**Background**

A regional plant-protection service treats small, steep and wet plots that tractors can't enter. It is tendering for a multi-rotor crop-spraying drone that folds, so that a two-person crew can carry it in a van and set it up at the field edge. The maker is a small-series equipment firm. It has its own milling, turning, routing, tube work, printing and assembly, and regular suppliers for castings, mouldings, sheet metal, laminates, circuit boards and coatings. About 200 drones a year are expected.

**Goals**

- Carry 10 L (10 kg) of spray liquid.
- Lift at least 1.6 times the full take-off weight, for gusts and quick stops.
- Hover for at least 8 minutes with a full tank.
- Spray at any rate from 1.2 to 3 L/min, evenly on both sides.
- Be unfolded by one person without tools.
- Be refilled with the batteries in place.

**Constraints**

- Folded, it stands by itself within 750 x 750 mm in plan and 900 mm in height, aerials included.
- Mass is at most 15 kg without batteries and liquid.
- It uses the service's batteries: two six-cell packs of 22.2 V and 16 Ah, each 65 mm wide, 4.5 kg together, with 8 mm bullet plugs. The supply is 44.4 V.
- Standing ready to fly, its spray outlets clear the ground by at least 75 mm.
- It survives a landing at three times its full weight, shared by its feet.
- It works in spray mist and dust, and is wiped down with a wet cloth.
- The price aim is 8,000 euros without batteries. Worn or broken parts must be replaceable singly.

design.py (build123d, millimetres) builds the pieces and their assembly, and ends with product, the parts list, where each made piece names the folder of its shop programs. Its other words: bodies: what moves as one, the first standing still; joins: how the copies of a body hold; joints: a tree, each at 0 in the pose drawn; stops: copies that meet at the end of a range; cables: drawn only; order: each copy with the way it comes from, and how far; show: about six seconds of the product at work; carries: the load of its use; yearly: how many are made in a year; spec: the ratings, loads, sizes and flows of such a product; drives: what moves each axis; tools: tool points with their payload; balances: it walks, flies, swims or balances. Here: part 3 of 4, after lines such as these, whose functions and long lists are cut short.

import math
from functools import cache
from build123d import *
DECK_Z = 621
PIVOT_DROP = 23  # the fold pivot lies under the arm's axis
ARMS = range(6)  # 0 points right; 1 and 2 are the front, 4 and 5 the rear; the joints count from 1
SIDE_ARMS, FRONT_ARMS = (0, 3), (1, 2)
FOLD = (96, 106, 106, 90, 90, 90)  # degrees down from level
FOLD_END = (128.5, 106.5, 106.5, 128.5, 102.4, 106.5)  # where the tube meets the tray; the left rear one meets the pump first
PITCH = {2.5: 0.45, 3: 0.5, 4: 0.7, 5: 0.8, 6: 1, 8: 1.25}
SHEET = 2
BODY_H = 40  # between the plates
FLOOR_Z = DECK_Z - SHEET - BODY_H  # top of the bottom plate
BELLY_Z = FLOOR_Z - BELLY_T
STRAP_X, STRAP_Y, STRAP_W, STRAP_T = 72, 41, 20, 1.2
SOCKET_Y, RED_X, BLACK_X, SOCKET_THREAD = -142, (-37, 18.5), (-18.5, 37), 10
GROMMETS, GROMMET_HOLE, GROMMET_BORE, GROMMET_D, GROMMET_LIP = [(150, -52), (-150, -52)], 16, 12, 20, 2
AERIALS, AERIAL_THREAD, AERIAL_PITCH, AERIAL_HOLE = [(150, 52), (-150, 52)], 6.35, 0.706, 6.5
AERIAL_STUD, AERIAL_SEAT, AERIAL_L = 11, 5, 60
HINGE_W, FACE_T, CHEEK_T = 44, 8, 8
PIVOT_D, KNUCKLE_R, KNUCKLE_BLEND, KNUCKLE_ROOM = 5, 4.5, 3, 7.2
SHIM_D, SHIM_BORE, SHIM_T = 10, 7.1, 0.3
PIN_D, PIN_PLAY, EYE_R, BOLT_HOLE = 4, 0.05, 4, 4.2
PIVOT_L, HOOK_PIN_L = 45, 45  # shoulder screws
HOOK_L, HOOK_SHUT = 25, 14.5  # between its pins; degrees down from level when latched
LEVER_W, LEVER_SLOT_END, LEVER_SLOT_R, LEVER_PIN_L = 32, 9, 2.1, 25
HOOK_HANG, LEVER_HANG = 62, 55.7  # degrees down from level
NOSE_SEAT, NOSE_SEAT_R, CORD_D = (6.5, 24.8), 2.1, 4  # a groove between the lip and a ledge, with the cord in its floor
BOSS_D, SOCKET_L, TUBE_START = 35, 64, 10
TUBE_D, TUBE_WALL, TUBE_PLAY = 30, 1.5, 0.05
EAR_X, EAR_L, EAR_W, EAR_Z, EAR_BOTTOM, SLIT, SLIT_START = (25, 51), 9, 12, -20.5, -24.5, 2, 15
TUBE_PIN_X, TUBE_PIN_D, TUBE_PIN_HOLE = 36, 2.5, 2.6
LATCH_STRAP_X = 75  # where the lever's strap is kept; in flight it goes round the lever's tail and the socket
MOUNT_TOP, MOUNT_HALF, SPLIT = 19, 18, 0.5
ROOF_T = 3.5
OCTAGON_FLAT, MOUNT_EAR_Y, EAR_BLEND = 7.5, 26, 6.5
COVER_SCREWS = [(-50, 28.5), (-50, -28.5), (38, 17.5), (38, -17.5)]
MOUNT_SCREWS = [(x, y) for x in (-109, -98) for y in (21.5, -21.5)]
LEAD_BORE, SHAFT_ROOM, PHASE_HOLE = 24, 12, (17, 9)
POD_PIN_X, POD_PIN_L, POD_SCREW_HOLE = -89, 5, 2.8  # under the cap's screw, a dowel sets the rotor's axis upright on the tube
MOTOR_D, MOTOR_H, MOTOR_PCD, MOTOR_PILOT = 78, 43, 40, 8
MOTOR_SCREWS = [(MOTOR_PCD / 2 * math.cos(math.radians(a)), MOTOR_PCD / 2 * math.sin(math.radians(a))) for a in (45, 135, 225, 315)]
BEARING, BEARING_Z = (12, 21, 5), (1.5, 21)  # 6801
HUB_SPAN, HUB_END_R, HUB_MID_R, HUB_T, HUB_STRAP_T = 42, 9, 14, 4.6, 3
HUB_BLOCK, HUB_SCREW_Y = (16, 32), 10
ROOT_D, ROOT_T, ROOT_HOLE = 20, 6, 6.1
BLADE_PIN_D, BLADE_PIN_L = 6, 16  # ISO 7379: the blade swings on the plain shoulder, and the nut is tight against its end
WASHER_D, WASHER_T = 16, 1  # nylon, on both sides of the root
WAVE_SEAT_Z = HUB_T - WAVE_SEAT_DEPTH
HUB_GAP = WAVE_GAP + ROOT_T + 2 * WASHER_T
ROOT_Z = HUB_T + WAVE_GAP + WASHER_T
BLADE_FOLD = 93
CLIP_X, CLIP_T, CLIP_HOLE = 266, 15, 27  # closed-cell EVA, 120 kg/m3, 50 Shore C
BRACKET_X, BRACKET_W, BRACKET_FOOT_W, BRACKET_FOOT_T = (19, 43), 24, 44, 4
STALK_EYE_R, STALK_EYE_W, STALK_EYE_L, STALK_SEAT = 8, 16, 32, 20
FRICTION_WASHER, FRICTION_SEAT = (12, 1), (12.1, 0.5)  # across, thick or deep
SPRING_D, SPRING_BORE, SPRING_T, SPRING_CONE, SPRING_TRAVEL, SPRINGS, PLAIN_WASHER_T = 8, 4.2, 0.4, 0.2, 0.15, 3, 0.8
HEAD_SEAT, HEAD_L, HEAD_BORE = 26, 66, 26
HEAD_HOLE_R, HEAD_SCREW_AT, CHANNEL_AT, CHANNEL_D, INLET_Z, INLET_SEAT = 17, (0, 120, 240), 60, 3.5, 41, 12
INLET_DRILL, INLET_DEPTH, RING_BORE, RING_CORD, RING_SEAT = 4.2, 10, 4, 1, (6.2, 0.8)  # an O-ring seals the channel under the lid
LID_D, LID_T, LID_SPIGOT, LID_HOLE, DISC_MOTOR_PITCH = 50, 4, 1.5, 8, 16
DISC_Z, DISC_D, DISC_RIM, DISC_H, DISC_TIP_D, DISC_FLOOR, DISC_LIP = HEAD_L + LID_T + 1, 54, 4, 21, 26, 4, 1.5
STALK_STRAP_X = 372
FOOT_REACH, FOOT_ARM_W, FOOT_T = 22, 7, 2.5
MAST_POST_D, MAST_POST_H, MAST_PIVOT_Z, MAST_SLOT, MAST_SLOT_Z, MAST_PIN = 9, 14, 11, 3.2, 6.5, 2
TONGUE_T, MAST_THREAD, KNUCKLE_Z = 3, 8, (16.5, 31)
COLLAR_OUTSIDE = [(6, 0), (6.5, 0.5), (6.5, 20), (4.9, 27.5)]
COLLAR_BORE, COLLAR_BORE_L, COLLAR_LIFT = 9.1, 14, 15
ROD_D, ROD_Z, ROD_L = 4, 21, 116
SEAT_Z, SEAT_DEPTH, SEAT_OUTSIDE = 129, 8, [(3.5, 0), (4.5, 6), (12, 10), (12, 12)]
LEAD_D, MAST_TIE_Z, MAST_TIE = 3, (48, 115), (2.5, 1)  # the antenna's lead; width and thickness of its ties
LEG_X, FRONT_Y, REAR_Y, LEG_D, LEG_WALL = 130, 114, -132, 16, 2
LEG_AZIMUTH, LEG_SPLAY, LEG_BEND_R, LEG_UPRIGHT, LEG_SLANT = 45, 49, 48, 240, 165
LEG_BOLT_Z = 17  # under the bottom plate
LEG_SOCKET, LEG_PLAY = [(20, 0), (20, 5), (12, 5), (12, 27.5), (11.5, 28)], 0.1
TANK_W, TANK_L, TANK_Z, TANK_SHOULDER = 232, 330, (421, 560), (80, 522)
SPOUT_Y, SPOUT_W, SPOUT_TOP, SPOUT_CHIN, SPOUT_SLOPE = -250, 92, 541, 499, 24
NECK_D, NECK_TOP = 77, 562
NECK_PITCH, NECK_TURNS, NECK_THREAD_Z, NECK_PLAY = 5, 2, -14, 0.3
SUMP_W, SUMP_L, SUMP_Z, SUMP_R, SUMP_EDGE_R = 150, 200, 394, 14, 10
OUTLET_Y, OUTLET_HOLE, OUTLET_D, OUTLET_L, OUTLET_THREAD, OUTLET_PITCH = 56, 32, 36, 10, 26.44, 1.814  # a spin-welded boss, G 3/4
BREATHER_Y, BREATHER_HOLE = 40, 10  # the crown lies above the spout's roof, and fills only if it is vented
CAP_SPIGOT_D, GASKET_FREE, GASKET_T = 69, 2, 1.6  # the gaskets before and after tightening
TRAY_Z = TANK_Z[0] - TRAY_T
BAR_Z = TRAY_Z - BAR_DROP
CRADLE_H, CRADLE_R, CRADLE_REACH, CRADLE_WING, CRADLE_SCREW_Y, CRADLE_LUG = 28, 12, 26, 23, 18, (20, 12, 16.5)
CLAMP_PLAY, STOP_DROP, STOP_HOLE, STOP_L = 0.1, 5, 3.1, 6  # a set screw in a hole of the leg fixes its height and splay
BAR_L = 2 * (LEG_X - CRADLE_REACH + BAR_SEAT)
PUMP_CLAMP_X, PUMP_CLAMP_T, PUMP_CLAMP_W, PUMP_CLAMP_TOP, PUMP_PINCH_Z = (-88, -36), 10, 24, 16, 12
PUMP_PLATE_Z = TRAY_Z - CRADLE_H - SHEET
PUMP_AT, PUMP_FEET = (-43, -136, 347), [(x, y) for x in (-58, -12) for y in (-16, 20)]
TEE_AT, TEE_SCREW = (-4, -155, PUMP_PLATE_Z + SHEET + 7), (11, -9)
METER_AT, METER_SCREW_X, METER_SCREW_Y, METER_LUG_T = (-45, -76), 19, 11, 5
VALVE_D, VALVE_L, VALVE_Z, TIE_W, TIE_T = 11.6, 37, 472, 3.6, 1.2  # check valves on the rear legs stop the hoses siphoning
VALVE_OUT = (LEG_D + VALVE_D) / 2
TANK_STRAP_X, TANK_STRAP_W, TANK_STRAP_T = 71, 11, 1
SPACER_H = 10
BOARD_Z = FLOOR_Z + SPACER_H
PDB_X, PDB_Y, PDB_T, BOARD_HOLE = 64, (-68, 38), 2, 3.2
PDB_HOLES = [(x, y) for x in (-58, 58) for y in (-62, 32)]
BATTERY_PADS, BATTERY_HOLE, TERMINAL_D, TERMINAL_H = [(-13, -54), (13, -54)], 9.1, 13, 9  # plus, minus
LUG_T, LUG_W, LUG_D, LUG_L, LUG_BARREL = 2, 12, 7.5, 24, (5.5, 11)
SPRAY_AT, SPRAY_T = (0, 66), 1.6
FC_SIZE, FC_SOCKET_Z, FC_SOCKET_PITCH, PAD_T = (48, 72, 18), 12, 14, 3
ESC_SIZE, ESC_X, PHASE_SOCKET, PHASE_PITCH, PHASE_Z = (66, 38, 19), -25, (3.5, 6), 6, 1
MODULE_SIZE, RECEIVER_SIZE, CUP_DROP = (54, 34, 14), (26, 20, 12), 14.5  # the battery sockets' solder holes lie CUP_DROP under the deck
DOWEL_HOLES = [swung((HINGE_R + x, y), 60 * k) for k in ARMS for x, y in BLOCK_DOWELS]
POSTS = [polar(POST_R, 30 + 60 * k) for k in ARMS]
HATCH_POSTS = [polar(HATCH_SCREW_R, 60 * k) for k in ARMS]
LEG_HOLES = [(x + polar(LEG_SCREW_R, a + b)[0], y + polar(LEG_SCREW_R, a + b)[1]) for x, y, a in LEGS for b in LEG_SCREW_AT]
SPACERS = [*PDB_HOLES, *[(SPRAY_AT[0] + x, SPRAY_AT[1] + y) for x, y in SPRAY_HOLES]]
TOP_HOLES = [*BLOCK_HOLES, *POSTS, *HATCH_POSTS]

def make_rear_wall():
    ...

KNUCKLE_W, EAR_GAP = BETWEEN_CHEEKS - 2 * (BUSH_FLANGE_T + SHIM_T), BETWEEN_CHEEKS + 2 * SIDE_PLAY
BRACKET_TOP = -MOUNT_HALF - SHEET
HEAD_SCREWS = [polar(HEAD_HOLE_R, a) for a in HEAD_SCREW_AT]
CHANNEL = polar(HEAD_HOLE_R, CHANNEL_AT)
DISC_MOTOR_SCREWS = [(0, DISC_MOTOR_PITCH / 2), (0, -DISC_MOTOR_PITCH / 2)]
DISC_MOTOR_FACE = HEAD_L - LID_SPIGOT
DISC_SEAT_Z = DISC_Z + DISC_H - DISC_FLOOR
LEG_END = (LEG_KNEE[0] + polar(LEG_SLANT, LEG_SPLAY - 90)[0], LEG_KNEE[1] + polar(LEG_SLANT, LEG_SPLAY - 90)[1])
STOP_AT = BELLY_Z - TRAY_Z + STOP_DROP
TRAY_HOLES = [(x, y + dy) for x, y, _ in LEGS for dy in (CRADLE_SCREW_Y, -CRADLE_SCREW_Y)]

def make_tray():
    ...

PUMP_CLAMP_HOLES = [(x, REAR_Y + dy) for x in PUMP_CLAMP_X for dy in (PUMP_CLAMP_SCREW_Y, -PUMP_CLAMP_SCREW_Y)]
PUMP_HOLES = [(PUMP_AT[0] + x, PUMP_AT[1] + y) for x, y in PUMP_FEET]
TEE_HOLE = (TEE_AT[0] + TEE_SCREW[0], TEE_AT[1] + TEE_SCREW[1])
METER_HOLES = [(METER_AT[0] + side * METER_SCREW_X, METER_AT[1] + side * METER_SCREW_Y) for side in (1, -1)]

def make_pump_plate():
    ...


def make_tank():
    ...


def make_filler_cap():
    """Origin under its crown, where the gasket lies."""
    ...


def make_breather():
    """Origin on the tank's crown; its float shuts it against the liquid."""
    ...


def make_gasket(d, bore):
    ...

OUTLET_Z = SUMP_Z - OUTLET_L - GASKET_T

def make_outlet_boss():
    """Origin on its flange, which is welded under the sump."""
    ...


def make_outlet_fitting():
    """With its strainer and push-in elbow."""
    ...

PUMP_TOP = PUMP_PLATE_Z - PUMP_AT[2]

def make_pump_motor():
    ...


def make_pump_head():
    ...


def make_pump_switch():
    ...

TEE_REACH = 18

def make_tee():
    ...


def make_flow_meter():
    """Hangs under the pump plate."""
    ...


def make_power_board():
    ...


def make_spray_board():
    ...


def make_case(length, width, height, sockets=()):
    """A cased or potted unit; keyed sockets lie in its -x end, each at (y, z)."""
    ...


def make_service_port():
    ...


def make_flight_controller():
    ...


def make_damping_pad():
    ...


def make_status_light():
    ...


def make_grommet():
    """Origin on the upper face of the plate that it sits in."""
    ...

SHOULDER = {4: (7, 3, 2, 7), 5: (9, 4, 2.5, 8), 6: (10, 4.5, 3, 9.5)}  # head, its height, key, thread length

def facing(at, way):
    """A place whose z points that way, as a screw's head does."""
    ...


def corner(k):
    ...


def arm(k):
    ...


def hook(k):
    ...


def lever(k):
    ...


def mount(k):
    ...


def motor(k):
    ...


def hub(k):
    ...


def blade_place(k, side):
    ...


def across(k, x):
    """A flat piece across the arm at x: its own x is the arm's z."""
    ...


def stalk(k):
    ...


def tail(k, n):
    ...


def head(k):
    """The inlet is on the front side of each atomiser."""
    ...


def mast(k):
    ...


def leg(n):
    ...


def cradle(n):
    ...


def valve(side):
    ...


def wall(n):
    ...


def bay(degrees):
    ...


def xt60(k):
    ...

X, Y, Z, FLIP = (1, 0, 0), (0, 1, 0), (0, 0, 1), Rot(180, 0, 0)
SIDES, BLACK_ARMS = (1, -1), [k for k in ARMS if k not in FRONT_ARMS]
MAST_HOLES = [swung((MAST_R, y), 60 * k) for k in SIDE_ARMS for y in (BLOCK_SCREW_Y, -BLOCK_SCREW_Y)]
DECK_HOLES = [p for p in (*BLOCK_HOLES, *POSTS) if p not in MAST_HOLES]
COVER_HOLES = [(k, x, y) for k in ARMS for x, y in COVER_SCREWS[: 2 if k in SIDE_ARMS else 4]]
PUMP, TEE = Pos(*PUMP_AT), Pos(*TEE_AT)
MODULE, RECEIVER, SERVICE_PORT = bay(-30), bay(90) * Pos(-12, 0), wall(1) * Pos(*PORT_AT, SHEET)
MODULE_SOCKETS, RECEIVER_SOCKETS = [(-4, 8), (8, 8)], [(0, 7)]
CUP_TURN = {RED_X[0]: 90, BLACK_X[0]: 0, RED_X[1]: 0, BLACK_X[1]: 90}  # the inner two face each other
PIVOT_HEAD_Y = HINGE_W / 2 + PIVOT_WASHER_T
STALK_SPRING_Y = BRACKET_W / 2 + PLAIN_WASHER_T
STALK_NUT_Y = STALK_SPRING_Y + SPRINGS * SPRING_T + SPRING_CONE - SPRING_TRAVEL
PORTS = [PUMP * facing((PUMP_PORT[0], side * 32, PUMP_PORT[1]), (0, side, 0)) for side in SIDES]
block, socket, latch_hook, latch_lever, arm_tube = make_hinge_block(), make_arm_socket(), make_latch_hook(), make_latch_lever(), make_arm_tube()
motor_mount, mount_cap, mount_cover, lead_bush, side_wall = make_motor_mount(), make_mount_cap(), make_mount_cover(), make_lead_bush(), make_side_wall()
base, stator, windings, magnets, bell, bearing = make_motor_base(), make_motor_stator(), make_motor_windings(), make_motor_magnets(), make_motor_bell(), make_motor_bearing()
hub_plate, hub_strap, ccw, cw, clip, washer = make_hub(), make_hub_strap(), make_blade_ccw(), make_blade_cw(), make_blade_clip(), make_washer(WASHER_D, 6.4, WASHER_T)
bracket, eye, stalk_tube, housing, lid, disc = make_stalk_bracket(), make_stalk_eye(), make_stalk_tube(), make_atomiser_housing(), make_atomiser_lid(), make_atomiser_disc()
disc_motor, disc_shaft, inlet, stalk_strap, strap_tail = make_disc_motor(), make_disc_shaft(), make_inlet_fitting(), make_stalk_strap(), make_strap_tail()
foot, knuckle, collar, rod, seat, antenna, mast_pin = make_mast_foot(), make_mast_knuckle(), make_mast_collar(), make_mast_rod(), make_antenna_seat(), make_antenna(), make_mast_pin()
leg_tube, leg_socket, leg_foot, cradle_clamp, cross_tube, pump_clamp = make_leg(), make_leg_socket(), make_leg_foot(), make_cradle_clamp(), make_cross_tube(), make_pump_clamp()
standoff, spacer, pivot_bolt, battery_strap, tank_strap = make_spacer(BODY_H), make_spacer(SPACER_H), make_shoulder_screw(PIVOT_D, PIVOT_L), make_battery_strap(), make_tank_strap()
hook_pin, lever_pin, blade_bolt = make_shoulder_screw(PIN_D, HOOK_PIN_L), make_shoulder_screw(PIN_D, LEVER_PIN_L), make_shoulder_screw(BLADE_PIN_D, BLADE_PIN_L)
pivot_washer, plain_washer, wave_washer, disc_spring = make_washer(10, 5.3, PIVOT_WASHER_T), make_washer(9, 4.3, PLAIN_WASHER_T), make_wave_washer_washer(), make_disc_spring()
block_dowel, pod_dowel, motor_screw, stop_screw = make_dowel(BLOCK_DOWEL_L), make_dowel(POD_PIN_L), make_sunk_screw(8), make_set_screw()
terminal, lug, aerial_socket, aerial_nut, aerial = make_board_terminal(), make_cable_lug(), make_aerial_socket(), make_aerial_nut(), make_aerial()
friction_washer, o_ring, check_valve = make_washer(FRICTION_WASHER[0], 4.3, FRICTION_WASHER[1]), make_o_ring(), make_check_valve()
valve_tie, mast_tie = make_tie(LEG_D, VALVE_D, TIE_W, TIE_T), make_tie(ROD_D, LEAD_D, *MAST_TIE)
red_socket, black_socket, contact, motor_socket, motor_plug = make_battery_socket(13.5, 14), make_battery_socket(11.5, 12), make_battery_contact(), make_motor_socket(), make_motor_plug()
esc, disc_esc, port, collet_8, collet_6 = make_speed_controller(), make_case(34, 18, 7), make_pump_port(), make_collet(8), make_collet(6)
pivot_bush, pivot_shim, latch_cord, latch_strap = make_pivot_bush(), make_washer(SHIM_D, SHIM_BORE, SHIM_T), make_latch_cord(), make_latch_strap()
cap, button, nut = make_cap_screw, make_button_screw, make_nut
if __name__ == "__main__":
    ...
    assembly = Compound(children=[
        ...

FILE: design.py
        wall(0) * make_rear_wall(),  # Rear wall-1
        *[wall(n) * side_wall for n in range(1, 6)],  # Side wall
        *[Pos(*p, FLOOR_Z) * standoff for p in (*POSTS, *HATCH_POSTS)],  # Standoff
        *[Pos(*p, DECK_Z) * button(3, 8) for p in DECK_HOLES],  # Deck screw
        *[Pos(*p, DECK_Z + SHEET) * button(3, 10) for p in HATCH_POSTS],  # Hatch screw
        *[Pos(*p, BELLY_Z) * FLIP * button(3, 8) for p in TOP_HOLES],  # Belly screw
        *[Pos(0, side * STRAP_Y, DECK_Z + SHEET) * battery_strap for side in SIDES],  # Battery strap
        *[Pos(x, SOCKET_Y, DECK_Z) * red_socket for x in RED_X],  # Red socket
        *[Pos(x, SOCKET_Y, DECK_Z) * black_socket for x in BLACK_X],  # Black socket
        *[Pos(x, SOCKET_Y, DECK_Z) * Rot(0, 0, CUP_TURN[x]) * contact for x in RED_X],  # Red contact
        *[Pos(x, SOCKET_Y, DECK_Z) * Rot(0, 0, CUP_TURN[x]) * contact for x in BLACK_X],  # Black contact
        *[Pos(x, SOCKET_Y, DECK_Z - SHEET) * FLIP * Rot(0, 0, 90) * nut(SOCKET_THREAD) for x in (*RED_X, *BLACK_X)],  # Socket nut
        wall(0) * Pos(0, 0, SHEET) * make_status_light(),  # Status light-1
        SERVICE_PORT * make_service_port(),  # Service port-1
        *[Pos(*p, BELLY_Z + SHEET) * make_grommet() for p in GROMMETS],  # Grommet
        *[Pos(*p, FLOOR_Z) * spacer for p in SPACERS],  # Spacer
        *[Pos(*p, BELLY_Z) * FLIP * button(3, 6) for p in SPACERS],  # Spacer screw
        *[Pos(*p, BOARD_Z + (PDB_T if p in PDB_HOLES else SPRAY_T)) * button(3, 6) for p in SPACERS],  # Board screw
        Pos(0, 0, BOARD_Z) * make_power_board(),  # Power board-1
        Pos(*SPRAY_AT, BOARD_Z) * make_spray_board(),  # Spray board-1
        *[xt60(k) * motor_socket for k in ARMS],  # Motor socket
        *[xt60(k) * motor_plug for k in ARMS],  # Motor plug
        Pos(0, 0, BOARD_Z + PDB_T) * make_damping_pad(),  # Damping pad-1
        Pos(0, 0, BOARD_Z + PDB_T + PAD_T) * make_flight_controller(),  # Flight controller-1
        MODULE * make_case(*MODULE_SIZE, MODULE_SOCKETS),  # Power module-1
        *[Pos(*p, BOARD_Z + PDB_T) * terminal for p in BATTERY_PADS],  # Board terminal
        *[Pos(*p, BOARD_Z + PDB_T + TERMINAL_H) * lug for p in BATTERY_PADS],  # Cable lug
        *[Pos(*p, BOARD_Z + PDB_T + TERMINAL_H + LUG_T) * button(6, 10) for p in BATTERY_PADS],  # Terminal screw
        RECEIVER * make_case(*RECEIVER_SIZE, RECEIVER_SOCKETS),  # Receiver-1
        *[Pos(*p, FLOOR_Z) * aerial_socket for p in AERIALS],  # Aerial socket
        *[Pos(*p, BELLY_Z) * FLIP * aerial_nut for p in AERIALS],  # Aerial nut
        *[Pos(*p, FLOOR_Z - AERIAL_STUD + AERIAL_SEAT) * FLIP * aerial for p in AERIALS],  # Aerial
        *[bay(a) * disc_esc for a in (32, 148)],  # Disc controller
        *[corner(k) * block for k in ARMS],  # Hinge block
        *[Pos(*p, BELLY_Z) * block_dowel for p in DOWEL_HOLES],  # Block dowel
        *[corner(k) * facing((0, side * KNUCKLE_W / 2, -PIVOT_DROP), (0, side, 0)) * pivot_shim for k in ARMS for side in SIDES],  # Pivot shim
        *[corner(k) * facing((0, side * (KNUCKLE_W / 2 + SHIM_T), -PIVOT_DROP), (0, side, 0)) * pivot_bush for k in ARMS for side in SIDES],  # Pivot bush
        *[hook(k) * latch_hook for k in ARMS],  # Latch hook
        *[lever(k) * latch_lever for k in ARMS],  # Latch lever
        *[hook(k) * facing((0, HINGE_W / 2, 0), Y) * hook_pin for k in ARMS],  # Hook pin
        *[hook(k) * facing((0, -HINGE_W / 2, 0), (0, -1, 0)) * plain_washer for k in ARMS],  # Hook washer
        *[hook(k) * facing((0, HINGE_W / 2 - HOOK_PIN_L, 0), (0, -1, 0)) * nut(3) for k in ARMS],  # Hook nut
        *[lever(k) * facing((0, LEVER_PIN_L / 2, 0), Y) * lever_pin for k in ARMS],  # Lever pin
        *[lever(k) * Pos(0, -LEVER_PIN_L / 2, 0) * Rot(90, 0, 90) * nut(3) for k in ARMS],  # Lever nut
        *[arm(k) * socket for k in ARMS],  # Arm socket
        *[arm(k) * facing((NOSE_SEAT[0], 0, NOSE_SEAT[1]), Y) * latch_cord for k in ARMS],  # Latch cord
        *[arm(k) * facing((0, PIVOT_HEAD_Y, -PIVOT_DROP), Y) * pivot_bolt for k in ARMS],  # Pivot bolt
        *[arm(k) * facing((0, HINGE_W / 2, -PIVOT_DROP), Y) * pivot_washer for k in ARMS],  # Head washer
        *[arm(k) * facing((0, -HINGE_W / 2, -PIVOT_DROP), (0, -1, 0)) * pivot_washer for k in ARMS],  # Nut washer
        *[arm(k) * facing((0, -PIVOT_HEAD_Y, -PIVOT_DROP), (0, -1, 0)) * nut(4) for k in ARMS],  # Pivot nut
        *[arm(k) * facing((x, EAR_W / 2, EAR_Z), Y) * cap(3, 12) for k in ARMS for x in EAR_X],  # Socket screw
        *[arm(k) * facing((TUBE_PIN_X, side * BOSS_D / 2, 0), (0, side, 0)) * button(TUBE_PIN_D, 4) for k in ARMS for side in SIDES],  # Tube screw
        *[arm(k) * Pos(TUBE_START, 0, 0) * Rot(0, 90, 0) * arm_tube for k in ARMS],  # Arm tube
        *[across(k, LATCH_STRAP_X + STRAP_W / 2) * latch_strap for k in ARMS],  # Latch strap
        *[mount(k) * motor_mount for k in BLACK_ARMS],  # Motor mount
        *[mount(k) * motor_mount for k in FRONT_ARMS],  # Front motor mount
        *[mount(k) * mount_cap for k in BLACK_ARMS],  # Mount cap
        *[mount(k) * mount_cap for k in FRONT_ARMS],  # Front mount cap
        *[mount(k) * Pos(x, y, OCTAGON_FLAT) * cap(3, 14) for k in ARMS for x, y in MOUNT_SCREWS],  # Mount screw
        *[mount(k) * Pos(POD_PIN_X, 0, -MOUNT_HALF) * pod_dowel for k in ARMS],  # Pod dowel
        *[mount(k) * Pos(POD_PIN_X, 0, MOUNT_HALF) * button(TUBE_PIN_D, 4) for k in ARMS],  # Pod screw
        *[mount(k) * Pos(0, 0, BRACKET_TOP) * mount_cover for k in ARMS],  # Mount cover
        *[mount(k) * Pos(x, y, BRACKET_TOP) * FLIP * button(3, 8) for k, x, y in COVER_HOLES],  # Cover screw
        *[mount(k) * Pos(ESC_X, 0, MOUNT_TOP - ROOF_T) * FLIP * esc for k in ARMS],  # Speed controller
        *[motor(k) * Pos(PHASE_HOLE[0], 0, -ROOF_T) * lead_bush for k in ARMS],  # Lead bush
        *[motor(k) * base for k in ARMS],  # Motor base
        *[motor(k) * stator for k in ARMS],  # Motor stator
        *[motor(k) * windings for k in ARMS],  # Motor windings
        *[motor(k) * Pos(0, 0, z) * bearing for k in ARMS for z in BEARING_Z],  # Motor bearing
        *[motor(k) * bell for k in ARMS],  # Motor bell
        *[motor(k) * magnets for k in ARMS],  # Motor magnets
        *[motor(k) * Pos(x, y, -ROOF_T) * FLIP * motor_screw for k in ARMS for x, y in MOTOR_SCREWS],  # Motor screw
        *[hub(k) * hub_plate for k in ARMS],  # Hub
        *[hub(k) * Pos(0, 0, HUB_T + HUB_GAP) * hub_strap for k in ARMS],  # Hub strap
        *[hub(k) * Pos(0, side * HUB_SCREW_Y, HUB_T + HUB_GAP + HUB_STRAP_T) * cap(4, 25) for k in ARMS for side in SIDES],  # Hub screw
        *[hub(k) * Pos(0, side * HUB_SPAN, HUB_T + HUB_GAP + HUB_STRAP_T) * blade_bolt for k in ARMS for side in SIDES],  # Blade bolt
        *[hub(k) * Pos(0, side * HUB_SPAN, 0) * FLIP * nut(5) for k in ARMS for side in SIDES],  # Blade nut
        *[hub(k) * Pos(0, side * HUB_SPAN, z) * washer for k in ARMS for side in SIDES for z in (ROOT_Z - WASHER_T, ROOT_Z + ROOT_T)],  # Blade washer
        *[hub(k) * Pos(0, side * HUB_SPAN, WAVE_SEAT_Z) * wave_washer for k in ARMS for side in SIDES],  # Wave washer
        *[blade_place(k, side) * cw for k in ARMS[0::2] for side in SIDES],  # Blade CW
        *[blade_place(k, side) * ccw for k in ARMS[1::2] for side in SIDES],  # Blade CCW
        *[across(k, CLIP_X + CLIP_T) * clip for k in ARMS],  # Blade clip
        *[mount(k) * bracket for k in SIDE_ARMS],  # Stalk bracket
        *[mount(k) * Pos(x, y, BRACKET_TOP - BRACKET_FOOT_T) * FLIP * cap(3, 12) for k in SIDE_ARMS for x, y in COVER_SCREWS[2:]],  # Bracket screw
        *[stalk(k) * facing((0, -BRACKET_W / 2, 0), (0, -1, 0)) * cap(4, 35) for k in SIDE_ARMS],  # Stalk bolt
        *[stalk(k) * facing((0, BRACKET_W / 2, 0), Y) * plain_washer for k in SIDE_ARMS],  # Spring washer
        *[stalk(k) * facing((0, STALK_SPRING_Y + n * SPRING_T, 0), Y) * disc_spring for k in SIDE_ARMS for n in range(SPRINGS)],  # Stalk spring
        *[stalk(k) * facing((0, STALK_NUT_Y, 0), Y) * nut(4) for k in SIDE_ARMS],  # Stalk nut
        *[stalk(k) * facing((0, side * (STALK_EYE_W / 2 - FRICTION_SEAT[1]), 0), (0, side, 0)) * friction_washer for k in SIDE_ARMS for side in SIDES],  # Stalk washer
        *[stalk(k) * eye for k in SIDE_ARMS],  # Stalk eye
        *[stalk(k) * Pos(0, 0, STALK_EYE_L - STALK_SEAT) * Rot(0, 0, 60 * k) * stalk_tube for k in SIDE_ARMS],  # Stalk tube
        *[across(k, STALK_STRAP_X + STRAP_W / 2) * stalk_strap for k in SIDE_ARMS],  # Stalk strap
        *[tail(k, n) * strap_tail for k in SIDE_ARMS for n in range(2)],  # Strap tail
        *[head(k) * housing for k in SIDE_ARMS],  # Atomiser housing
        *[head(k) * Pos(*CHANNEL, HEAD_L - RING_SEAT[1] / 2) * o_ring for k in SIDE_ARMS],  # Channel ring
        *[head(k) * Pos(0, 0, HEAD_L) * lid for k in SIDE_ARMS],  # Atomiser lid
        *[head(k) * Pos(x, y, HEAD_L + LID_T) * button(3, 10) for k in SIDE_ARMS for x, y in HEAD_SCREWS],  # Lid screw
        *[head(k) * Pos(x, y, HEAD_L + LID_T) * button(3, 10) for k in SIDE_ARMS for x, y in DISC_MOTOR_SCREWS],  # Disc motor screw
        *[head(k) * disc_motor for k in SIDE_ARMS],  # Disc motor
        *[head(k) * disc_shaft for k in SIDE_ARMS],  # Disc shaft
        *[head(k) * Pos(*CHANNEL, INLET_Z) * FLIP * inlet for k in SIDE_ARMS],  # Inlet fitting

        head(0) * Pos(0, 0, DISC_Z) * disc,  # Red disc-1
        head(3) * Pos(0, 0, DISC_Z) * disc,  # Purple disc-1
        *[head(k) * Pos(0, 0, DISC_Z + DISC_H) * nut(4) for k in SIDE_ARMS],  # Disc nut
        *[mast(k) * foot for k in SIDE_ARMS],  # Mast foot
        *[Pos(*p, DECK_Z + FOOT_T) * button(3, 10) for p in MAST_HOLES],  # Mast screw
        *[mast(k) * facing((-4, 0, MAST_PIVOT_Z), X) * mast_pin for k in SIDE_ARMS],  # Mast pin
        *[mast(k) * knuckle for k in SIDE_ARMS],  # Mast knuckle
        *[mast(k) * Pos(0, 0, FOOT_T) * collar for k in SIDE_ARMS],  # Mast collar
        *[mast(k) * Pos(0, 0, ROD_Z) * rod for k in SIDE_ARMS],  # Mast rod
        *[mast(k) * Pos(0, 0, z) * mast_tie for k in SIDE_ARMS for z in MAST_TIE_Z],  # Mast tie
        *[mast(k) * Pos(0, 0, SEAT_Z) * seat for k in SIDE_ARMS],  # Antenna seat
        *[mast(k) * Pos(0, 0, SEAT_Z + SEAT_OUTSIDE[-1][1]) * antenna for k in SIDE_ARMS],  # Antenna
        *[leg(n) * FLIP * leg_socket for n in range(4)],  # Leg socket
        *[Pos(*p, FLOOR_Z) * button(3, 6) for p in LEG_HOLES],  # Leg socket screw
        *[leg(n) * leg_tube for n in range(4)],  # Leg
        *[leg(n) * facing((LEG_D / 2 - LEG_WALL + STOP_L, 0, -STOP_AT), X) * stop_screw for n in range(4)],  # Leg stop screw
        *[leg(n) * facing((0, LEG_SOCKET[2][0], -LEG_BOLT_Z), Y) * cap(3, 30) for n in range(4)],  # Leg bolt
        *[leg(n) * facing((0, -LEG_SOCKET[2][0], -LEG_BOLT_Z), (0, -1, 0)) * nut(3) for n in range(4)],  # Leg nut
        *[leg(n) * Pos(LEG_END[0], 0, LEG_END[1]) * Rot(0, 180 - LEG_SPLAY, 0) * leg_foot for n in range(4)],  # Foot
        *[cradle(n) * cradle_clamp for n in range(4)],  # Cradle clamp
        *[cradle(n) * facing((CRADLE_LUG[2], CRADLE_LUG[1] / 2, -CRADLE_H / 2), Y) * cap(3, 12) for n in range(4)],  # Cradle screw
        *[facing((-BAR_L / 2, y, BAR_Z), X) * cross_tube for y in (FRONT_Y, REAR_Y)],  # Cross tube
        Pos(0, 0, TRAY_Z) * make_tray(),  # Tray-1
        *[Pos(*p, TANK_Z[0]) * button(3, 8) for p in TRAY_HOLES],  # Tray screw
        Location() * make_tank(),  # Tank-1
        *[Pos(side * TANK_STRAP_X, 0, 0) * tank_strap for side in SIDES],  # Tank strap
        Pos(0, SPOUT_Y, NECK_TOP + GASKET_T) * make_filler_cap(),  # Filler cap-1
        Pos(0, BREATHER_Y, TANK_Z[1]) * make_breather(),  # Breather-1
        Pos(0, SPOUT_Y, NECK_TOP + GASKET_T - GASKET_FREE) * make_gasket(NECK_D, CAP_SPIGOT_D - 1.5),  # Filler gasket-1
        Pos(0, OUTLET_Y, SUMP_Z) * make_outlet_boss(),  # Outlet boss-1
        Pos(0, OUTLET_Y, OUTLET_Z) * make_outlet_fitting(),  # Outlet fitting-1
        Pos(0, OUTLET_Y, OUTLET_Z) * make_gasket(OUTLET_D - 2, OUTLET_THREAD + 0.6),  # Outlet gasket-1
        *[Pos(x, REAR_Y, BAR_Z) * pump_clamp for x in PUMP_CLAMP_X],  # Pump clamp
        Pos(0, 0, PUMP_PLATE_Z) * make_pump_plate(),  # Pump plate-1
        *[facing((x, REAR_Y - PUMP_CLAMP_W / 2, BAR_Z + PUMP_PINCH_Z), (0, -1, 0)) * button(3, 20) for x in PUMP_CLAMP_X],  # Pump clamp screw
        *[Pos(*p, PUMP_PLATE_Z) * FLIP * button(3, 6) for p in PUMP_CLAMP_HOLES],  # Pump plate screw
        PUMP * make_pump_motor(),  # Pump motor-1
        PUMP * make_pump_head(),  # Pump head-1
        PUMP * make_pump_switch(),  # Pump switch-1
        *[place * port for place in PORTS],  # Pump port
        *[place * Pos(0, 0, 22) * collet_8 for place in PORTS],  # Pump collet
        *[Pos(*p, PUMP_PLATE_Z + SHEET) * button(3, 10) for p in PUMP_HOLES],  # Pump screw
        TEE * make_tee(),  # Tee-1
        TEE * facing((0, -TEE_REACH, 0), (0, -1, 0)) * collet_8,  # Tee inlet collet-1
        *[TEE * facing((side * TEE_REACH, 0, 0), (side, 0, 0)) * collet_6 for side in SIDES],  # Tee collet
        Pos(*TEE_HOLE, PUMP_PLATE_Z) * FLIP * button(3, 8),  # Tee screw-1
        Pos(*METER_AT, PUMP_PLATE_Z) * make_flow_meter(),  # Flow meter-1
        *[Pos(*p, PUMP_PLATE_Z + SHEET) * button(3, 12) for p in METER_HOLES],  # Meter screw
        *[Pos(*p, PUMP_PLATE_Z - METER_LUG_T) * FLIP * nut(3) for p in METER_HOLES],  # Meter nut
        *[valve(side) * Pos(VALVE_OUT, 0) * check_valve for side in SIDES],  # Check valve
        *[valve(side) * Pos(0, 0, VALVE_L / 2) * valve_tie for side in SIDES],  # Valve tie
    ])


# ================================================================ the product
def made(folder, material, finish, **more):
    return {"folder": folder, "material": material, "finish": finish, **more}


def bought(name, material, finish, grams, **more):
    return {"bought": name, "material": material, "finish": finish, "grams": grams, **more}


def standard(name, finish="stainless steel"):
    return {"bought": name, "finish": finish}


def thread(male, d, start, end, pitch=None):
    return {"male": male, "d": d, "pitch": pitch or PITCH[d], "from": list(start), "to": list(end)}


def tapped(d, spots, z0, z1):
    return [thread(False, d, (x, y, z0), (x, y, z1)) for x, y in spots]


def spot(place, *point):
    return [round(v, 3) for v in (place * Pos(*point or (0, 0, 0))).position]


def way(place, *direction):
    return [round(v, 6) for v in (place * Pos(*direction)).position - place.position]


def one(name, index):
    return f"{name}-{index + 1}"


def lot(name, count, index=0):
    """The index-th lot of count copies."""
    return [one(name, index * count + n) for n in range(count)]


def on_arm(k, *names):
    """Arm k's copies: a name for one, (name, count) for several."""
    return [c for name in names for c in (lot(name, 1, k) if isinstance(name, str) else lot(*name, k))]


def mount_pair(k):
    return [one("Front motor mount", FRONT_ARMS.index(k)), one("Front mount cap", FRONT_ARMS.index(k))] if k in FRONT_ARMS else [one("Motor mount", BLACK_ARMS.index(k)), one("Mount cap", BLACK_ARMS.index(k))]


def cover_screws(k):
    return [one("Cover screw", n) for n, hole in enumerate(COVER_HOLES) if hole[0] == k]


def blades(k):
    return lot("Blade CCW" if k % 2 else "Blade CW", 2, k // 2)


CARBON, ALUMINIUM = "phenolic laminate", "aluminium 6061-T6"
BLACK, GREY, RED, CARBON_BLACK = "#17171a anodised", "#77727e anodised", "#b3101f anodised", "#26252b plastic"
MOTOR = "brushless outrunner motor 6814, 100 KV, 12S, 2200 W"
DISC_MOTOR = "sealed brushless motor 2420, 700 KV, 12 V 15 W, with M4 shaft adapter"
PUMP_UNIT = "diaphragm pump 12 V 30 W, 3.5 L/min, with pressure switch and 8 mm push-in ports"
TEE_UNIT = "push-in tee 8 to 6 mm, with mounting lug"
RED_UNIT, BLACK_UNIT = [f"{kind} panel socket, 8 mm bullet, 200 A, 300 A for 30 s" for kind in ("red anti-spark", "black")]
SOCKET_THREADS = [thread(True, SOCKET_THREAD, (0, 0, -1), (0, 0, -9), 0.75)]
DISC_THREADS = tapped(4, [(0, 0)], DISC_H - DISC_FLOOR, DISC_H)

PIECES = {
    "Bottom plate": made("bottom_plate", CARBON, CARBON_BLACK), "Top plate": made("top_plate", CARBON, CARBON_BLACK), "Hatch": made("hatch", CARBON, CARBON_BLACK),
    "Rear wall": made("rear_wall", CARBON, CARBON_BLACK), "Side wall": made("side_wall", CARBON, CARBON_BLACK),
    "Hinge block": made("hinge_block", ALUMINIUM, GREY), "Arm socket": made("arm_socket", ALUMINIUM, GREY),
    "Latch hook": made("latch_hook", "aluminium 7075-T6", GREY), "Latch lever": made("latch_lever", "aluminium 7075-T6", GREY),
    "Arm tube": made("arm_tube", CARBON, CARBON_BLACK), "Mount cover": made("mount_cover", CARBON, CARBON_BLACK),
    "Motor mount": made("motor_mount", ALUMINIUM, BLACK), "Front motor mount": made("motor_mount", ALUMINIUM, RED),
    "Mount cap": made("mount_cap", ALUMINIUM, BLACK), "Front mount cap": made("mount_cap", ALUMINIUM, RED),
    "Hub": made("hub", ALUMINIUM, BLACK), "Hub strap": made("hub_strap", ALUMINIUM, BLACK),
    "Blade CW": made("blade_cw", "PA6-GF30", "#2c2c31 plastic"), "Blade CCW": made("blade_ccw", "PA6-GF30", "#2c2c31 plastic"),
    "Blade clip": made("blade_clip", "foam", "#45444d foam"),
    "Stalk bracket": made("stalk_bracket", ALUMINIUM, BLACK), "Stalk eye": made("stalk_eye", ALUMINIUM, BLACK), "Stalk tube": made("stalk_tube", CARBON, CARBON_BLACK),
    "Atomiser housing": made("atomiser_housing", ALUMINIUM, BLACK), "Atomiser lid": made("atomiser_lid", ALUMINIUM, BLACK),
    "Red disc": made("atomiser_disc", ALUMINIUM, "#d81e32 anodised", threads=DISC_THREADS), "Purple disc": made("atomiser_disc", ALUMINIUM, "#8a1690 anodised", threads=DISC_THREADS),
    "Mast foot": made("mast_foot", ALUMINIUM, BLACK), "Mast rod": made("mast_rod", "aluminium 7075-T6", "aluminium"), "Antenna seat": made("antenna_seat", ALUMINIUM, BLACK),
    "Mast knuckle": made("mast_knuckle", ALUMINIUM, BLACK, threads=[thread(True, MAST_THREAD, (0, 0, KNUCKLE_Z[0]), (0, 0, KNUCKLE_Z[1]))]),
    "Mast collar": made("mast_collar", ALUMINIUM, BLACK, threads=tapped(MAST_THREAD, [(0, 0)], COLLAR_BORE_L, COLLAR_OUTSIDE[-1][1])),
    "Leg": made("leg", ALUMINIUM, BLACK), "Leg socket": made("leg_socket", ALUMINIUM, BLACK), "Cradle clamp": made("cradle_clamp", ALUMINIUM, BLACK),
    "Cross tube": made("cross_tube", ALUMINIUM, BLACK), "Tray": made("tray", CARBON, CARBON_BLACK),
    "Pump clamp": made("pump_clamp", ALUMINIUM, BLACK), "Pump plate": made("pump_plate", CARBON, CARBON_BLACK),
    "Tank": made("tank", "HDPE", "#e8d416 plastic"),
    "Power board": made("power_board", "FR4", "green"), "Spray board": made("spray_board", "FR4", "green"),
    "Damping pad": bought("self-adhesive foam damping pad 44 x 68 x 3", "foam", "grey foam", 2),
    "Motor base": bought(MOTOR, "aluminium 7075", BLACK, 65, threads=tapped(4, MOTOR_SCREWS, 0, 6)),
    "Motor stator": bought(MOTOR, "silicon steel", "steel", 190), "Motor windings": bought(MOTOR, "copper", "copper", 95), "Motor bearing": bought(MOTOR, "bearing steel", "steel", 6),
    "Motor bell": bought(MOTOR, "aluminium and steel", BLACK, 95, threads=tapped(4, [(0, HUB_SCREW_Y), (0, -HUB_SCREW_Y)], MOTOR_H, MOTOR_H - 11)),
    "Motor magnets": bought(MOTOR, "neodymium on steel", "nickel", 80),
    "Speed controller": bought("potted speed controller 12S 60 A", "potted board", "black plastic", 65),
    "Disc motor": bought(DISC_MOTOR, "aluminium and copper", "aluminium", 28, threads=tapped(3, DISC_MOTOR_SCREWS, DISC_MOTOR_FACE, DISC_MOTOR_FACE - 5.5)),
    "Disc shaft": bought(DISC_MOTOR, "stainless steel", "stainless steel", 12, threads=[thread(True, 4, (0, 0, DISC_SEAT_Z), (0, 0, DISC_SEAT_Z + 10))]),
    "Disc controller": bought("speed controller 3S 10 A", "potted board", "blue plastic", 10),
    "Inlet fitting": bought("push-in fitting M5, 6 mm tube, straight, round body, with gasket", "brass", "black plastic", 7, threads=[thread(True, 5, (0, 0, 0), (0, 0, -4))]),
    "Flight controller": bought("flight controller with inertial sensors and barometer, 5 V", "aluminium case", "#34343a paint", 90),
    "Power module": bought("power module 60 V to 5 V 3 A with voltage sense", "potted board", "black plastic", 40),
    "Board terminal": bought("solder-in terminal M6, 300 A", "brass", "tin", 8, threads=tapped(6, [(0, 0)], TERMINAL_H, -PDB_T)),
    "Cable lug": bought("tubular compression lug, tinned, for 16 mm2 and an M6 screw", "copper", "tin", 5),
    "Service port": bought("USB-C extension in a stick-on case", "ABS", "black plastic", 4),
    "Aerial socket": bought("SMA bulkhead socket with coaxial lead", "brass", "gold", 5, threads=[thread(True, AERIAL_THREAD, (0, 0, -1), (0, 0, -AERIAL_STUD), AERIAL_PITCH)]),
    "Aerial nut": bought("nut 1/4-36 for an SMA socket", "brass", "gold", 0.6, threads=[thread(False, AERIAL_THREAD, (0, 0, 0), (0, 0, 2), AERIAL_PITCH)]),
    "Aerial": bought("whip aerial 2.4 GHz, SMA", "TPE", "black plastic", 5, threads=[thread(False, AERIAL_THREAD, (0, 0, 0), (0, 0, AERIAL_SEAT), AERIAL_PITCH)]),
    "Receiver": bought("radio receiver 2.4 GHz, 5 V", "ABS", "black plastic", 12),
    "Antenna": bought("satellite antenna with compass, 5 V", "ABS", "white plastic", 35),
    "Status light": bought("status light module, 5 V", "ABS", "black plastic", 10),
    "Red socket": bought(RED_UNIT, "PA6", "red plastic", 3, threads=SOCKET_THREADS), "Red contact": bought(RED_UNIT, "brass", "gold", 8),
    "Black socket": bought(BLACK_UNIT, "PA6", "black plastic", 3, threads=SOCKET_THREADS), "Black contact": bought(BLACK_UNIT, "brass", "gold", 8),
    "Motor socket": bought("XT60PW board socket, 60 A", "PA6", "yellow plastic", 4), "Motor plug": bought("XT60 plug, 60 A", "PA6", "yellow plastic", 4),
    "Battery strap": bought("hook-and-loop double battery strap 20 mm", "fabric", "#202026 fabric", 12, flexible=True),
    **{name: bought("hook-and-loop strap 20 mm", "fabric", "#202026 fabric", 2, flexible=True) for name in ("Stalk strap", "Strap tail")},
    "Latch strap": bought("hook-and-loop strap 20 x 200 mm, red", "fabric", "#b3101f fabric", 4, flexible=True),
    "Tank strap": bought("hook-and-loop cinch strap 11 mm", "fabric", "#18181a fabric", 12, flexible=True),
    "Grommet": bought("rubber grommet for a 16 mm hole, 16 x 12, 2 mm panel", "rubber", "black rubber", 1.25, flexible=True),
    "Lead bush": bought("flanged cable bush for a 9 mm hole", "PA6", "black plastic", 0.2),
    "Foot": bought("domed rubber end plug for tube 16 x 2", "rubber", "black rubber", 3.5),
    "Pivot bush": bought("flanged plain bush 5 x 7 x 5, flange 11, plastic", "filled pa6 with solid lubricant", "dark grey plastic", 0.22),
    "Pivot shim": bought("shim washer 7 x 10 x 0.3, from a set of 0.1 to 0.7", "stainless steel", "stainless steel", 0.09),
    "Latch cord": bought("round cord 4 mm, 85 Shore A, 32 long", "polyurethane rubber", "black rubber", 0.5),
    "Filler cap": bought("screw cap for an 80 x 5 neck", "PP", "white plastic", 25),
    "Breather": bought("push-in tank breather with float valve, for a 10 mm hole", "rubber EPDM", "black rubber", 3),
    "Check valve": bought("in-line check valve, 6 mm push-in ports, opens at 0.2 bar", "PBT", "black plastic", 5),
    "Valve tie": bought("cable tie 3.6 x 140, nylon, 180 N", "PA6", "black plastic", 0.7, flexible=True),
    "Mast tie": bought("cable tie 2.5 x 100, nylon, 80 N", "PA6", "black plastic", 0.3, flexible=True),
    "Filler gasket": bought("flat gasket 77 x 67.5 x 2", "rubber EPDM", "black rubber", 2),
    "Outlet boss": bought("spin-weld boss G 3/4", "HDPE", "white plastic", 7, threads=[thread(False, OUTLET_THREAD, (0, 0, -OUTLET_L), (0, 0, 2), OUTLET_PITCH)]),
    "Outlet fitting": bought("tank outlet G 3/4 with 8 mm push-in swivel elbow and strainer, slots 0.5", "PP", "black plastic", 14, threads=[thread(True, OUTLET_THREAD, (0, 0, GASKET_T), (0, 0, 12), OUTLET_PITCH)]),
    "Outlet gasket": bought("flat gasket 34 x 27 x 2", "rubber EPDM", "black rubber", 1),
    "Pump motor": bought(PUMP_UNIT, "steel", "black paint", 380, threads=tapped(3, PUMP_FEET, PUMP_TOP, PUMP_TOP - 10)), "Pump head": bought(PUMP_UNIT, "PP", "#d9dbe0 plastic", 120),
    "Pump switch": bought(PUMP_UNIT, "PA6", "black plastic", 20), "Pump port": bought(PUMP_UNIT, "acetal", "black plastic", 6), "Pump collet": bought(PUMP_UNIT, "acetal", "#2a58c8 plastic", 1),
    "Tee": bought(TEE_UNIT, "PBT", "black plastic", 12, threads=tapped(3, [TEE_SCREW], -7, 0)),
    "Tee inlet collet": bought(TEE_UNIT, "acetal", "#2a58c8 plastic", 1), "Tee collet": bought(TEE_UNIT, "acetal", "#2a58c8 plastic", 1),
    "Flow meter": bought("turbine flow meter 0.3 to 6 L/min, 5 V, 8 mm push-in ports", "PA6", "black plastic", 35),
    "Standoff": bought("aluminium round spacer M3 x 40, threaded, outside 6", "aluminium", RED, 2.4, threads=[*tapped(3, [(0, 0)], 0, 12), *tapped(3, [(0, 0)], BODY_H, BODY_H - 12)]),
    "Spacer": bought("aluminium round spacer M3 x 10, threaded, outside 6", "aluminium", RED, 0.6, threads=tapped(3, [(0, 0)], 0, SPACER_H)),
    **{name: bought(f"shoulder screw {d} x {length}, M{d - 1}", "stainless steel", finish, grams, threads=[thread(True, d - 1, (0, 0, -length), (0, 0, -length - SHOULDER[d][3]))])
       for name, d, length, finish, grams in (("Pivot bolt", PIVOT_D, PIVOT_L, "stainless steel", 9.5), ("Hook pin", PIN_D, HOOK_PIN_L, "stainless steel", 5.6),
                                              ("Lever pin", PIN_D, LEVER_PIN_L, "stainless steel", 3.7), ("Blade bolt", BLADE_PIN_D, BLADE_PIN_L, "blackened steel", 7.3))},
    "Mast pin": bought("slotted spring pin ISO 8752 2 x 8", "stainless spring steel 301", "stainless steel", 0.12, flexible=True),
    "Block dowel": standard("ISO2338 3x8"), "Pod dowel": standard("ISO2338 3x5"), "Leg stop screw": standard("ISO4026 M3x6"), "Channel ring": standard("ORING 4x1", "black rubber"),
    "Head washer": standard("ISO7089 M5"), "Nut washer": standard("ISO7089 M5"), "Hook washer": standard("ISO7089 M4"), "Spring washer": standard("ISO7089 M4"),
    "Wave washer": bought("wave spring washer 10 x 16 x 0.2, for 10 mm shaft, 30 N", "spring steel", "bright steel", 0.187, flexible=True),
    "Socket nut": standard("ISO4035 M10x0.75"), "Meter screw": standard("ISO7380 M3x12"), "Terminal screw": standard("ISO7380 M6x10"),
    **{name: standard("ISO10511 M3") for name in ("Leg nut", "Meter nut", "Hook nut", "Lever nut")},
    **{name: standard("ISO10511 M4") for name in ("Pivot nut", "Stalk nut", "Disc nut")}, "Blade nut": standard("ISO7040 M5", "blackened steel"),
    "Blade washer": bought("nylon washer for M6, 6.4 x 16 x 1", "PA6", "black plastic", 0.19), "Stalk washer": bought("plastic washer M4, 4.3 x 12 x 1, wide, nylon", "PA6", "black plastic", 0.11),
    "Stalk spring": bought("disc spring DIN 2093 A, 8 x 4.2 x 0.4, 210 N", "stainless spring steel 301", "stainless steel", 0.11, flexible=True),
    "Tube screw": standard("ISO7380 M2.5x4"), "Pod screw": standard("ISO7380 M2.5x4"), "Pump clamp screw": standard("ISO7380 M3x20"),
    **{name: standard("ISO7380 M3x6") for name in ("Spacer screw", "Board screw", "Leg socket screw", "Pump plate screw")},
    **{name: standard("ISO7380 M3x8") for name in ("Deck screw", "Belly screw", "Cover screw", "Tray screw", "Tee screw")},
    **{name: standard("ISO7380 M3x10") for name in ("Hatch screw", "Lid screw", "Disc motor screw", "Mast screw", "Pump screw")},
    **{name: standard("ISO4762 M3x12") for name in ("Socket screw", "Bracket screw", "Cradle screw")}, "Mount screw": standard("ISO4762 M3x14"), "Leg bolt": standard("ISO4762 M3x30"),
    "Motor screw": standard("ISO10642 M4x8"), "Stalk bolt": standard("ISO4762 M4x35"), "Hub screw": standard("ISO4762 M4x25"),
}

DISCS = {0: "Red disc-1", 3: "Purple disc-1"}
STATOR_SET = ("Motor base", "Motor stator", "Motor windings", ("Motor bearing", 2))
BODIES = {"frame": ["Bottom plate-1"], "filler cap": ["Filler cap-1", "Filler gasket-1"]}
for k in ARMS:
    BODIES |= {
        f"arm {k + 1}": [*on_arm(k, "Arm socket", "Latch cord", "Pivot bolt", "Head washer", "Nut washer", "Pivot nut", ("Socket screw", 2), ("Tube screw", 2), "Arm tube", "Latch strap", ("Mount screw", 4), "Pod dowel", "Pod screw", "Mount cover", "Speed controller", "Lead bush", *STATOR_SET, ("Motor screw", 4)), *mount_pair(k), *cover_screws(k)],
        f"hook {k + 1}": on_arm(k, "Latch hook"),
        f"lever {k + 1}": on_arm(k, "Latch lever", "Lever pin", "Lever nut"),
        f"rotor {k + 1}": on_arm(k, "Motor bell", "Motor magnets", "Hub", "Hub strap", ("Hub screw", 2), ("Blade bolt", 2), ("Blade nut", 2), ("Blade washer", 4), ("Wave washer", 2)),
        f"blade {k + 1}a": blades(k)[:1], f"blade {k + 1}b": blades(k)[1:],
        f"clip {k + 1}": on_arm(k, "Blade clip")}
for n, k in enumerate(SIDE_ARMS):
    BODIES[f"arm {k + 1}"] += on_arm(n, "Stalk bracket", ("Bracket screw", 2), "Stalk bolt", "Spring washer", ("Stalk spring", SPRINGS), "Stalk nut", "Stalk strap")
    BODIES |= {
        f"stalk {n + 1}": on_arm(n, "Stalk eye", ("Stalk washer", 2), "Stalk tube", "Atomiser housing", "Channel ring", "Atomiser lid", ("Lid screw", 3), ("Disc motor screw", 2), "Disc motor", "Inlet fitting"),
        f"tail {n + 1}a": [one("Strap tail", 2 * n)], f"tail {n + 1}b": [one("Strap tail", 2 * n + 1)],
        f"disc {n + 1}": [*on_arm(n, "Disc shaft", "Disc nut"), DISCS[k]],
        f"mast {n + 1}": on_arm(n, "Mast knuckle", "Mast rod", ("Mast tie", 2), "Antenna seat", "Antenna"),
        f"collar {n + 1}": on_arm(n, "Mast collar")}

# Every screw in a tapped metal hole is set with medium threadlocker; the M3 to M5 nuts have nylon inserts.
JOINS = [["Tank-1", "Tray-1", "rests"], ["Filler gasket-1", "Filler cap-1", "press"], ["Breather-1", "Tank-1", "snap"], ["Outlet boss-1", "Tank-1", "weld"],
         ["Status light-1", "Rear wall-1", "glue"], ["Service port-1", "Side wall-1", "glue"], ["Damping pad-1", "Power board-1", "glue"], ["Flight controller-1", "Damping pad-1", "glue"],
         *[[unit, "Bottom plate-1", "glue"] for unit in ("Power module-1", "Receiver-1", *lot("Disc controller", 2))],
         *[[terminal, "Power board-1", "solder"] for terminal in lot("Board terminal", 2)],
         *[[grommet, "Bottom plate-1", "snap"] for grommet in lot("Grommet", 2)],
         *[[strap, "Hatch-1", "sew"] for strap in lot("Battery strap", 2)],
         *[[strap, held, "tie"] for strap in lot("Tank strap", 2) for held in ("Tank-1", *lot("Cross tube", 2))],
         *[[one("Valve tie", n), held, "tie"] for n in range(2) for held in (one("Check valve", n), one("Leg", 3 - n))],
         *[[*on_arm(n, f"{colour} contact", f"{colour} socket"), "press"] for colour in ("Red", "Black") for n in range(2)],
         *[[clamp, "Cross tube-2", "clamp"] for clamp in lot("Pump clamp", 2)]]
for k in ARMS:
    JOINS += [[*on_arm(k, "Arm socket", "Arm tube"), "clamp"], *[[half, one("Arm tube", k), "clamp"] for half in mount_pair(k)], [one("Speed controller", k), mount_pair(k)[0], "glue"],
              *[[dowel, one("Hinge block", k), "press"] for dowel in lot("Block dowel", 2, k)], [one("Pod dowel", k), mount_pair(k)[0], "press"],
              *[[bush, one("Hinge block", k), "press"] for bush in lot("Pivot bush", 2, k)], [*on_arm(k, "Latch cord", "Arm socket"), "glue"],  # polyurethane adhesive on primer
              [one("Latch strap", k), one("Arm tube", k), "tie"], [one("Lead bush", k), mount_pair(k)[0], "press"], [one("Motor socket", k), "Power board-1", "solder"],
              [*on_arm(k, "Motor plug", "Motor socket"), "press"]]  # plugged in, and held by its sprung pins
for n in range(4):
    JOINS += [[*on_arm(n, "Cradle clamp", "Leg"), "clamp"], [*on_arm(n, "Foot", "Leg"), "press"], [one("Cross tube", n // 2), one("Cradle clamp", n), "glue"]]
for n in range(2):
    JOINS += [[tie, one("Mast rod", n), "tie"] for tie in lot("Mast tie", 2, n)]
    JOINS += [[*on_arm(n, "Mast pin", "Mast foot"), "press"], [one("Stalk strap", n), one("Arm tube", SIDE_ARMS[n]), "tie"], *[[*on_arm(n, *pair), "glue"] for pair in (
        ("Stalk tube", "Stalk eye"), ("Stalk tube", "Atomiser housing"), ("Mast rod", "Mast knuckle"), ("Mast rod", "Antenna seat"), ("Antenna", "Antenna seat"))]]


def joint(name, kind, on, moves, place, axis, **more):
    return {"name": name, "type": kind, "on": on, "moves": moves, "at": spot(place), "axis": way(place, *axis), **more}


RAISE = (0, -1, 0)  # arms, hooks and levers turn positive upward
HOOK_OPEN, HOOK_BACK, HOOK_TO_MAST = 150, 200, 189
HOOK_LATCHED = HOOK_HANG - HOOK_SHUT
LEVER_SHUT = LEVER_HANG - HOOK_LATCHED
LEVER_RANGE, BLADE_RANGE, MAST_FOLD, CLIP_OFF, TAIL_OPEN = [LEVER_SHUT - 170, LEVER_SHUT + 58.5], [-7, 230.5], 85, 175, 30
JOINTS = [joint("filler cap", "screw", "frame", "filler cap", Pos(0, SPOUT_Y, NECK_TOP), Z, pitch=NECK_PITCH, range=[0, 4 * 360], comes_out=True)]
STOPS, DRIVES = [], []
for k in ARMS:
    i, lowest = k + 1, round(FOLD[k] - FOLD_END[k], 1)
    spread = {f"hook {i}": HOOK_OPEN, f"fold {i}": FOLD[k]}
    freed = {**spread, f"clip {i}": CLIP_OFF}
    JOINTS += [
        # The latch holds the arm level; folded, the pivot's friction keeps it where the hand leaves it
        joint(f"fold {i}", "hinge", "frame", f"arm {i}", arm(k) * Pos(0, 0, -PIVOT_DROP), RAISE, range=[lowest, FOLD[k]], after={f"hook {i}": HOOK_OPEN}, holds_by=[one("Pivot bush", 2 * k), one("Arm socket", k)], lifted=True),
        joint(f"hook {i}", "hinge", "frame", f"hook {i}", hook(k), RAISE, range=[0, HOOK_TO_MAST if k in SIDE_ARMS else HOOK_BACK], holds_by="hand"),
        joint(f"lever {i}", "hinge", f"hook {i}", f"lever {i}", lever(k), RAISE, range=LEVER_RANGE, after={f"hook {i}": 100}, holds_by="hand"),
        joint(f"rotor {i}", "hinge", f"arm {i}", f"rotor {i}", motor(k), (0, 0, 1 if k % 2 else -1), after={**freed, f"blade {i}a": BLADE_FOLD, f"blade {i}b": BLADE_FOLD}),
        *[joint(f"blade {i}{ab}", "hinge", f"rotor {i}", f"blade {i}{ab}", blade_place(k, side), (0, 0, -side), range=BLADE_RANGE, after=freed, holds_by=[one("Blade washer", 4 * k + 2 * n), blades(k)[n]])
          for n, (ab, side) in enumerate(zip("ab", SIDES))],
        joint(f"clip {i}", "slide", f"arm {i}", f"clip {i}", across(k, CLIP_X), Z, range=[0, CLIP_X - LATCH_STRAP_X - STRAP_W / 2], after=spread, holds_by=on_arm(k, "Blade clip", "Arm tube"))]
    STOPS += [{"joint": f"fold {i}", "at": FOLD[k], "between": on_arm(k, "Arm socket", "Hinge block")},
              {"joint": f"fold {i}", "at": lowest, "between": [one("Arm tube", k), "Pump motor-1" if k == 4 else "Tray-1"]}]
    DRIVES += [{"joint": f"rotor {i}", "by": on_arm(k, "Motor stator", "Motor magnets"), "rated": 2, "peak": 4, "speed": 4400 * 6}]
for n, k in enumerate(SIDE_ARMS):
    i = n + 1
    freed = {f"hook {k + 1}": HOOK_OPEN, f"fold {k + 1}": FOLD[k], f"tail {i}a": TAIL_OPEN, f"tail {i}b": TAIL_OPEN}
    JOINTS += [
        joint(f"stalk {i}", "hinge", f"arm {k + 1}", f"stalk {i}", stalk(k), RAISE, range=[0, 90], after=freed, holds_by=[one("Stalk washer", 2 * n), one("Stalk bracket", n)]),
        *[joint(f"tail {i}{ab}", "hinge", f"arm {k + 1}", f"tail {i}{ab}", tail(k, m) * Pos(0, TUBE_D / 2 + STRAP_T), (0, 0, -1), range=[0, TAIL_OPEN], flexes=one("Strap tail", 2 * n + m), holds_by="hand")
          for m, ab in enumerate("ab")],
        joint(f"disc {i}", "hinge", f"stalk {i}", f"disc {i}", head(k), Z),
        joint(f"collar {i}", "screw", f"mast {i}", f"collar {i}", mast(k), Z, pitch=PITCH[MAST_THREAD], range=[0, COLLAR_LIFT / PITCH[MAST_THREAD] * 360], comes_out=True),
        joint(f"mast {i}", "hinge", "frame", f"mast {i}", mast(k) * Pos(0, 0, MAST_PIVOT_Z), X, range=[-MAST_FOLD, MAST_FOLD], after={f"collar {i}": COLLAR_LIFT / PITCH[MAST_THREAD] * 360}, holds_by=on_arm(n, "Mast collar", "Mast foot"))]
    STOPS += [{"joint": f"stalk {i}", "at": end, "between": on_arm(n, "Stalk eye", "Stalk bracket")} for end in (0, 90)]
    DRIVES += [{"joint": f"disc {i}", "by": on_arm(n, "Disc motor", "Disc shaft"), "rated": 0.018, "peak": 0.05, "speed": 8000 * 6}]


def put(copies, direction=Z, travel=30, place=Location(), **more):
    return {"put": [copies] if isinstance(copies, str) else list(copies), "from": way(place, *direction), "travel": travel, **more}


def group(name, steps, *coming, **more):
    return [{"group": name, "steps": steps}, put(f"@{name}", *coming, **more)]


def stalk_steps(n, k):
    face = group(f"disc drive {n + 1}", [put(on_arm(n, "Disc motor", "Disc shaft")), put(on_arm(n, "Atomiser lid"), Z, 45, head(k)), put(on_arm(n, ("Disc motor screw", 2)), Z, 40, head(k))], Z, 40, head(k))
    return [put(on_arm(n, "Atomiser housing")), put(on_arm(n, "Inlet fitting"), (0, 0, -1), 50, head(k)), put(on_arm(n, "Channel ring"), Z, 10, head(k)), *face, put(on_arm(n, ("Lid screw", 3)), Z, 40, head(k)), put(DISCS[k], Z, 35, head(k)),
            put(on_arm(n, "Disc nut"), Z, 15, head(k)), put(on_arm(n, "Stalk tube"), (0, 0, -1), 35, head(k)), put(on_arm(n, "Stalk eye"), (0, 0, -1), 30, head(k)),
            *[put(washer, (0, side, 0), 10, stalk(k)) for washer, side in zip(lot("Stalk washer", 2, n), SIDES)]]


def arm_steps(k):
    here, (lower, upper), i = arm(k), mount_pair(k), k + 1
    down, left, right = (0, 0, -1), Y, (0, -1, 0)
    washers = on_arm(k, ("Blade washer", 4))
    propeller = [put(on_arm(k, "Hub")), put(on_arm(k, ("Wave washer", 2)), Z, 15, here), put(washers[0::2], Z, 15, here), put(blades(k), Z, 25, here), put(washers[1::2], Z, 15, here), put(on_arm(k, "Hub strap"), Z, 15, here),
                 put(on_arm(k, ("Blade bolt", 2)), Z, 30, here), put(on_arm(k, ("Blade nut", 2)), down, 15, here)]
    pod = [put(lower), put(on_arm(k, "Pod dowel"), down, 10, here), put(on_arm(k, *STATOR_SET, "Motor bell", "Motor magnets"), Z, 20, here), put(on_arm(k, ("Motor screw", 4)), down, 50, here), put(on_arm(k, "Speed controller", "Lead bush"), down, 50, here),
           put(on_arm(k, "Mount cover"), down, 15, here), put(cover_screws(k), down, 15, here)]
    steps = [put(on_arm(k, "Arm socket")), put(on_arm(k, "Latch cord"), left, 40, here), put(on_arm(k, "Arm tube"), X, 70, here), put(one("Tube screw", 2 * k), left, 15, here), put(one("Tube screw", 2 * k + 1), right, 15, here),
             put(on_arm(k, ("Socket screw", 2)), left, 30, here), *group(f"pod {i}", pod, down, 40, here), put(upper, Z, 50, here), put(on_arm(k, ("Mount screw", 4), "Pod screw"), Z, 60, here)]
    if k in SIDE_ARMS:
        n = SIDE_ARMS.index(k)
        steps += [put(on_arm(n, "Stalk bracket"), down, 15, here), put(on_arm(n, ("Bracket screw", 2)), down, 50, here), *group(f"stalk {n + 1}", stalk_steps(n, k), down, 50, here),
                  put(on_arm(n, "Stalk bolt"), right, 45, here), *[put(part, left, 25, here) for part in on_arm(n, "Spring washer", ("Stalk spring", SPRINGS), "Stalk nut")],
                  *[put(part, in_place="wound") for part in on_arm(n, "Stalk strap", ("Strap tail", 2))]]
    return [*steps, *group(f"propeller {i}", propeller, Z, 30, here), put(on_arm(k, ("Hub screw", 2)), Z, 35, here), {"put": on_arm(k, "Blade clip"), "path": [way(here, -60, 0, 0), way(here, 0, 0, 60)]},
            put(on_arm(k, "Latch strap"), in_place="wound")]


def bush_steps(k):
    return [step for n, side in enumerate(SIDES, 2 * k)
            for step in group(f"bush {n + 1}", [put(one("Pivot bush", n)), put(one("Pivot shim", n), (0, -side, 0), 10, corner(k))], (0, side, 0), 20, corner(k))]


def bar_steps(n):
    pump_clamps = [*[put(clamp, (-1, 0, 0), 120) for clamp in lot("Pump clamp", 2)[::-1]], put(lot("Pump clamp screw", 2), (0, -1, 0), 30)] if n else []
    return [put(one("Cross tube", n)), *pump_clamps, *[put(one("Cradle clamp", m), X, 25, cradle(m)) for m in (2 * n, 2 * n + 1)]]


def mast_steps(n, k):
    stem = [put(on_arm(n, "Mast knuckle")), put(on_arm(n, "Mast rod"), Z, 20)]
    return [put(on_arm(n, "Mast foot")), *group(f"stem {n + 1}", stem, Z, 20), put(on_arm(n, "Mast pin"), X, 30, mast(k)), put(on_arm(n, "Mast collar"), Z, 145),
            put(on_arm(n, ("Mast tie", 2)), in_place="tied"), put(on_arm(n, "Antenna seat"), Z, 20), put(on_arm(n, "Antenna"), Z, 15)]


BELOW = (0, 0, -1)
DECK_STEPS = [put("Top plate-1"), *[put(on_arm(n, f"{colour} socket", f"{colour} contact"), Z, 20) for colour in ("Red", "Black") for n in range(2)], put(lot("Socket nut", 4), BELOW, 20)]
HATCH_STEPS = [put("Hatch-1"), put(lot("Battery strap", 2), in_place="threaded")]
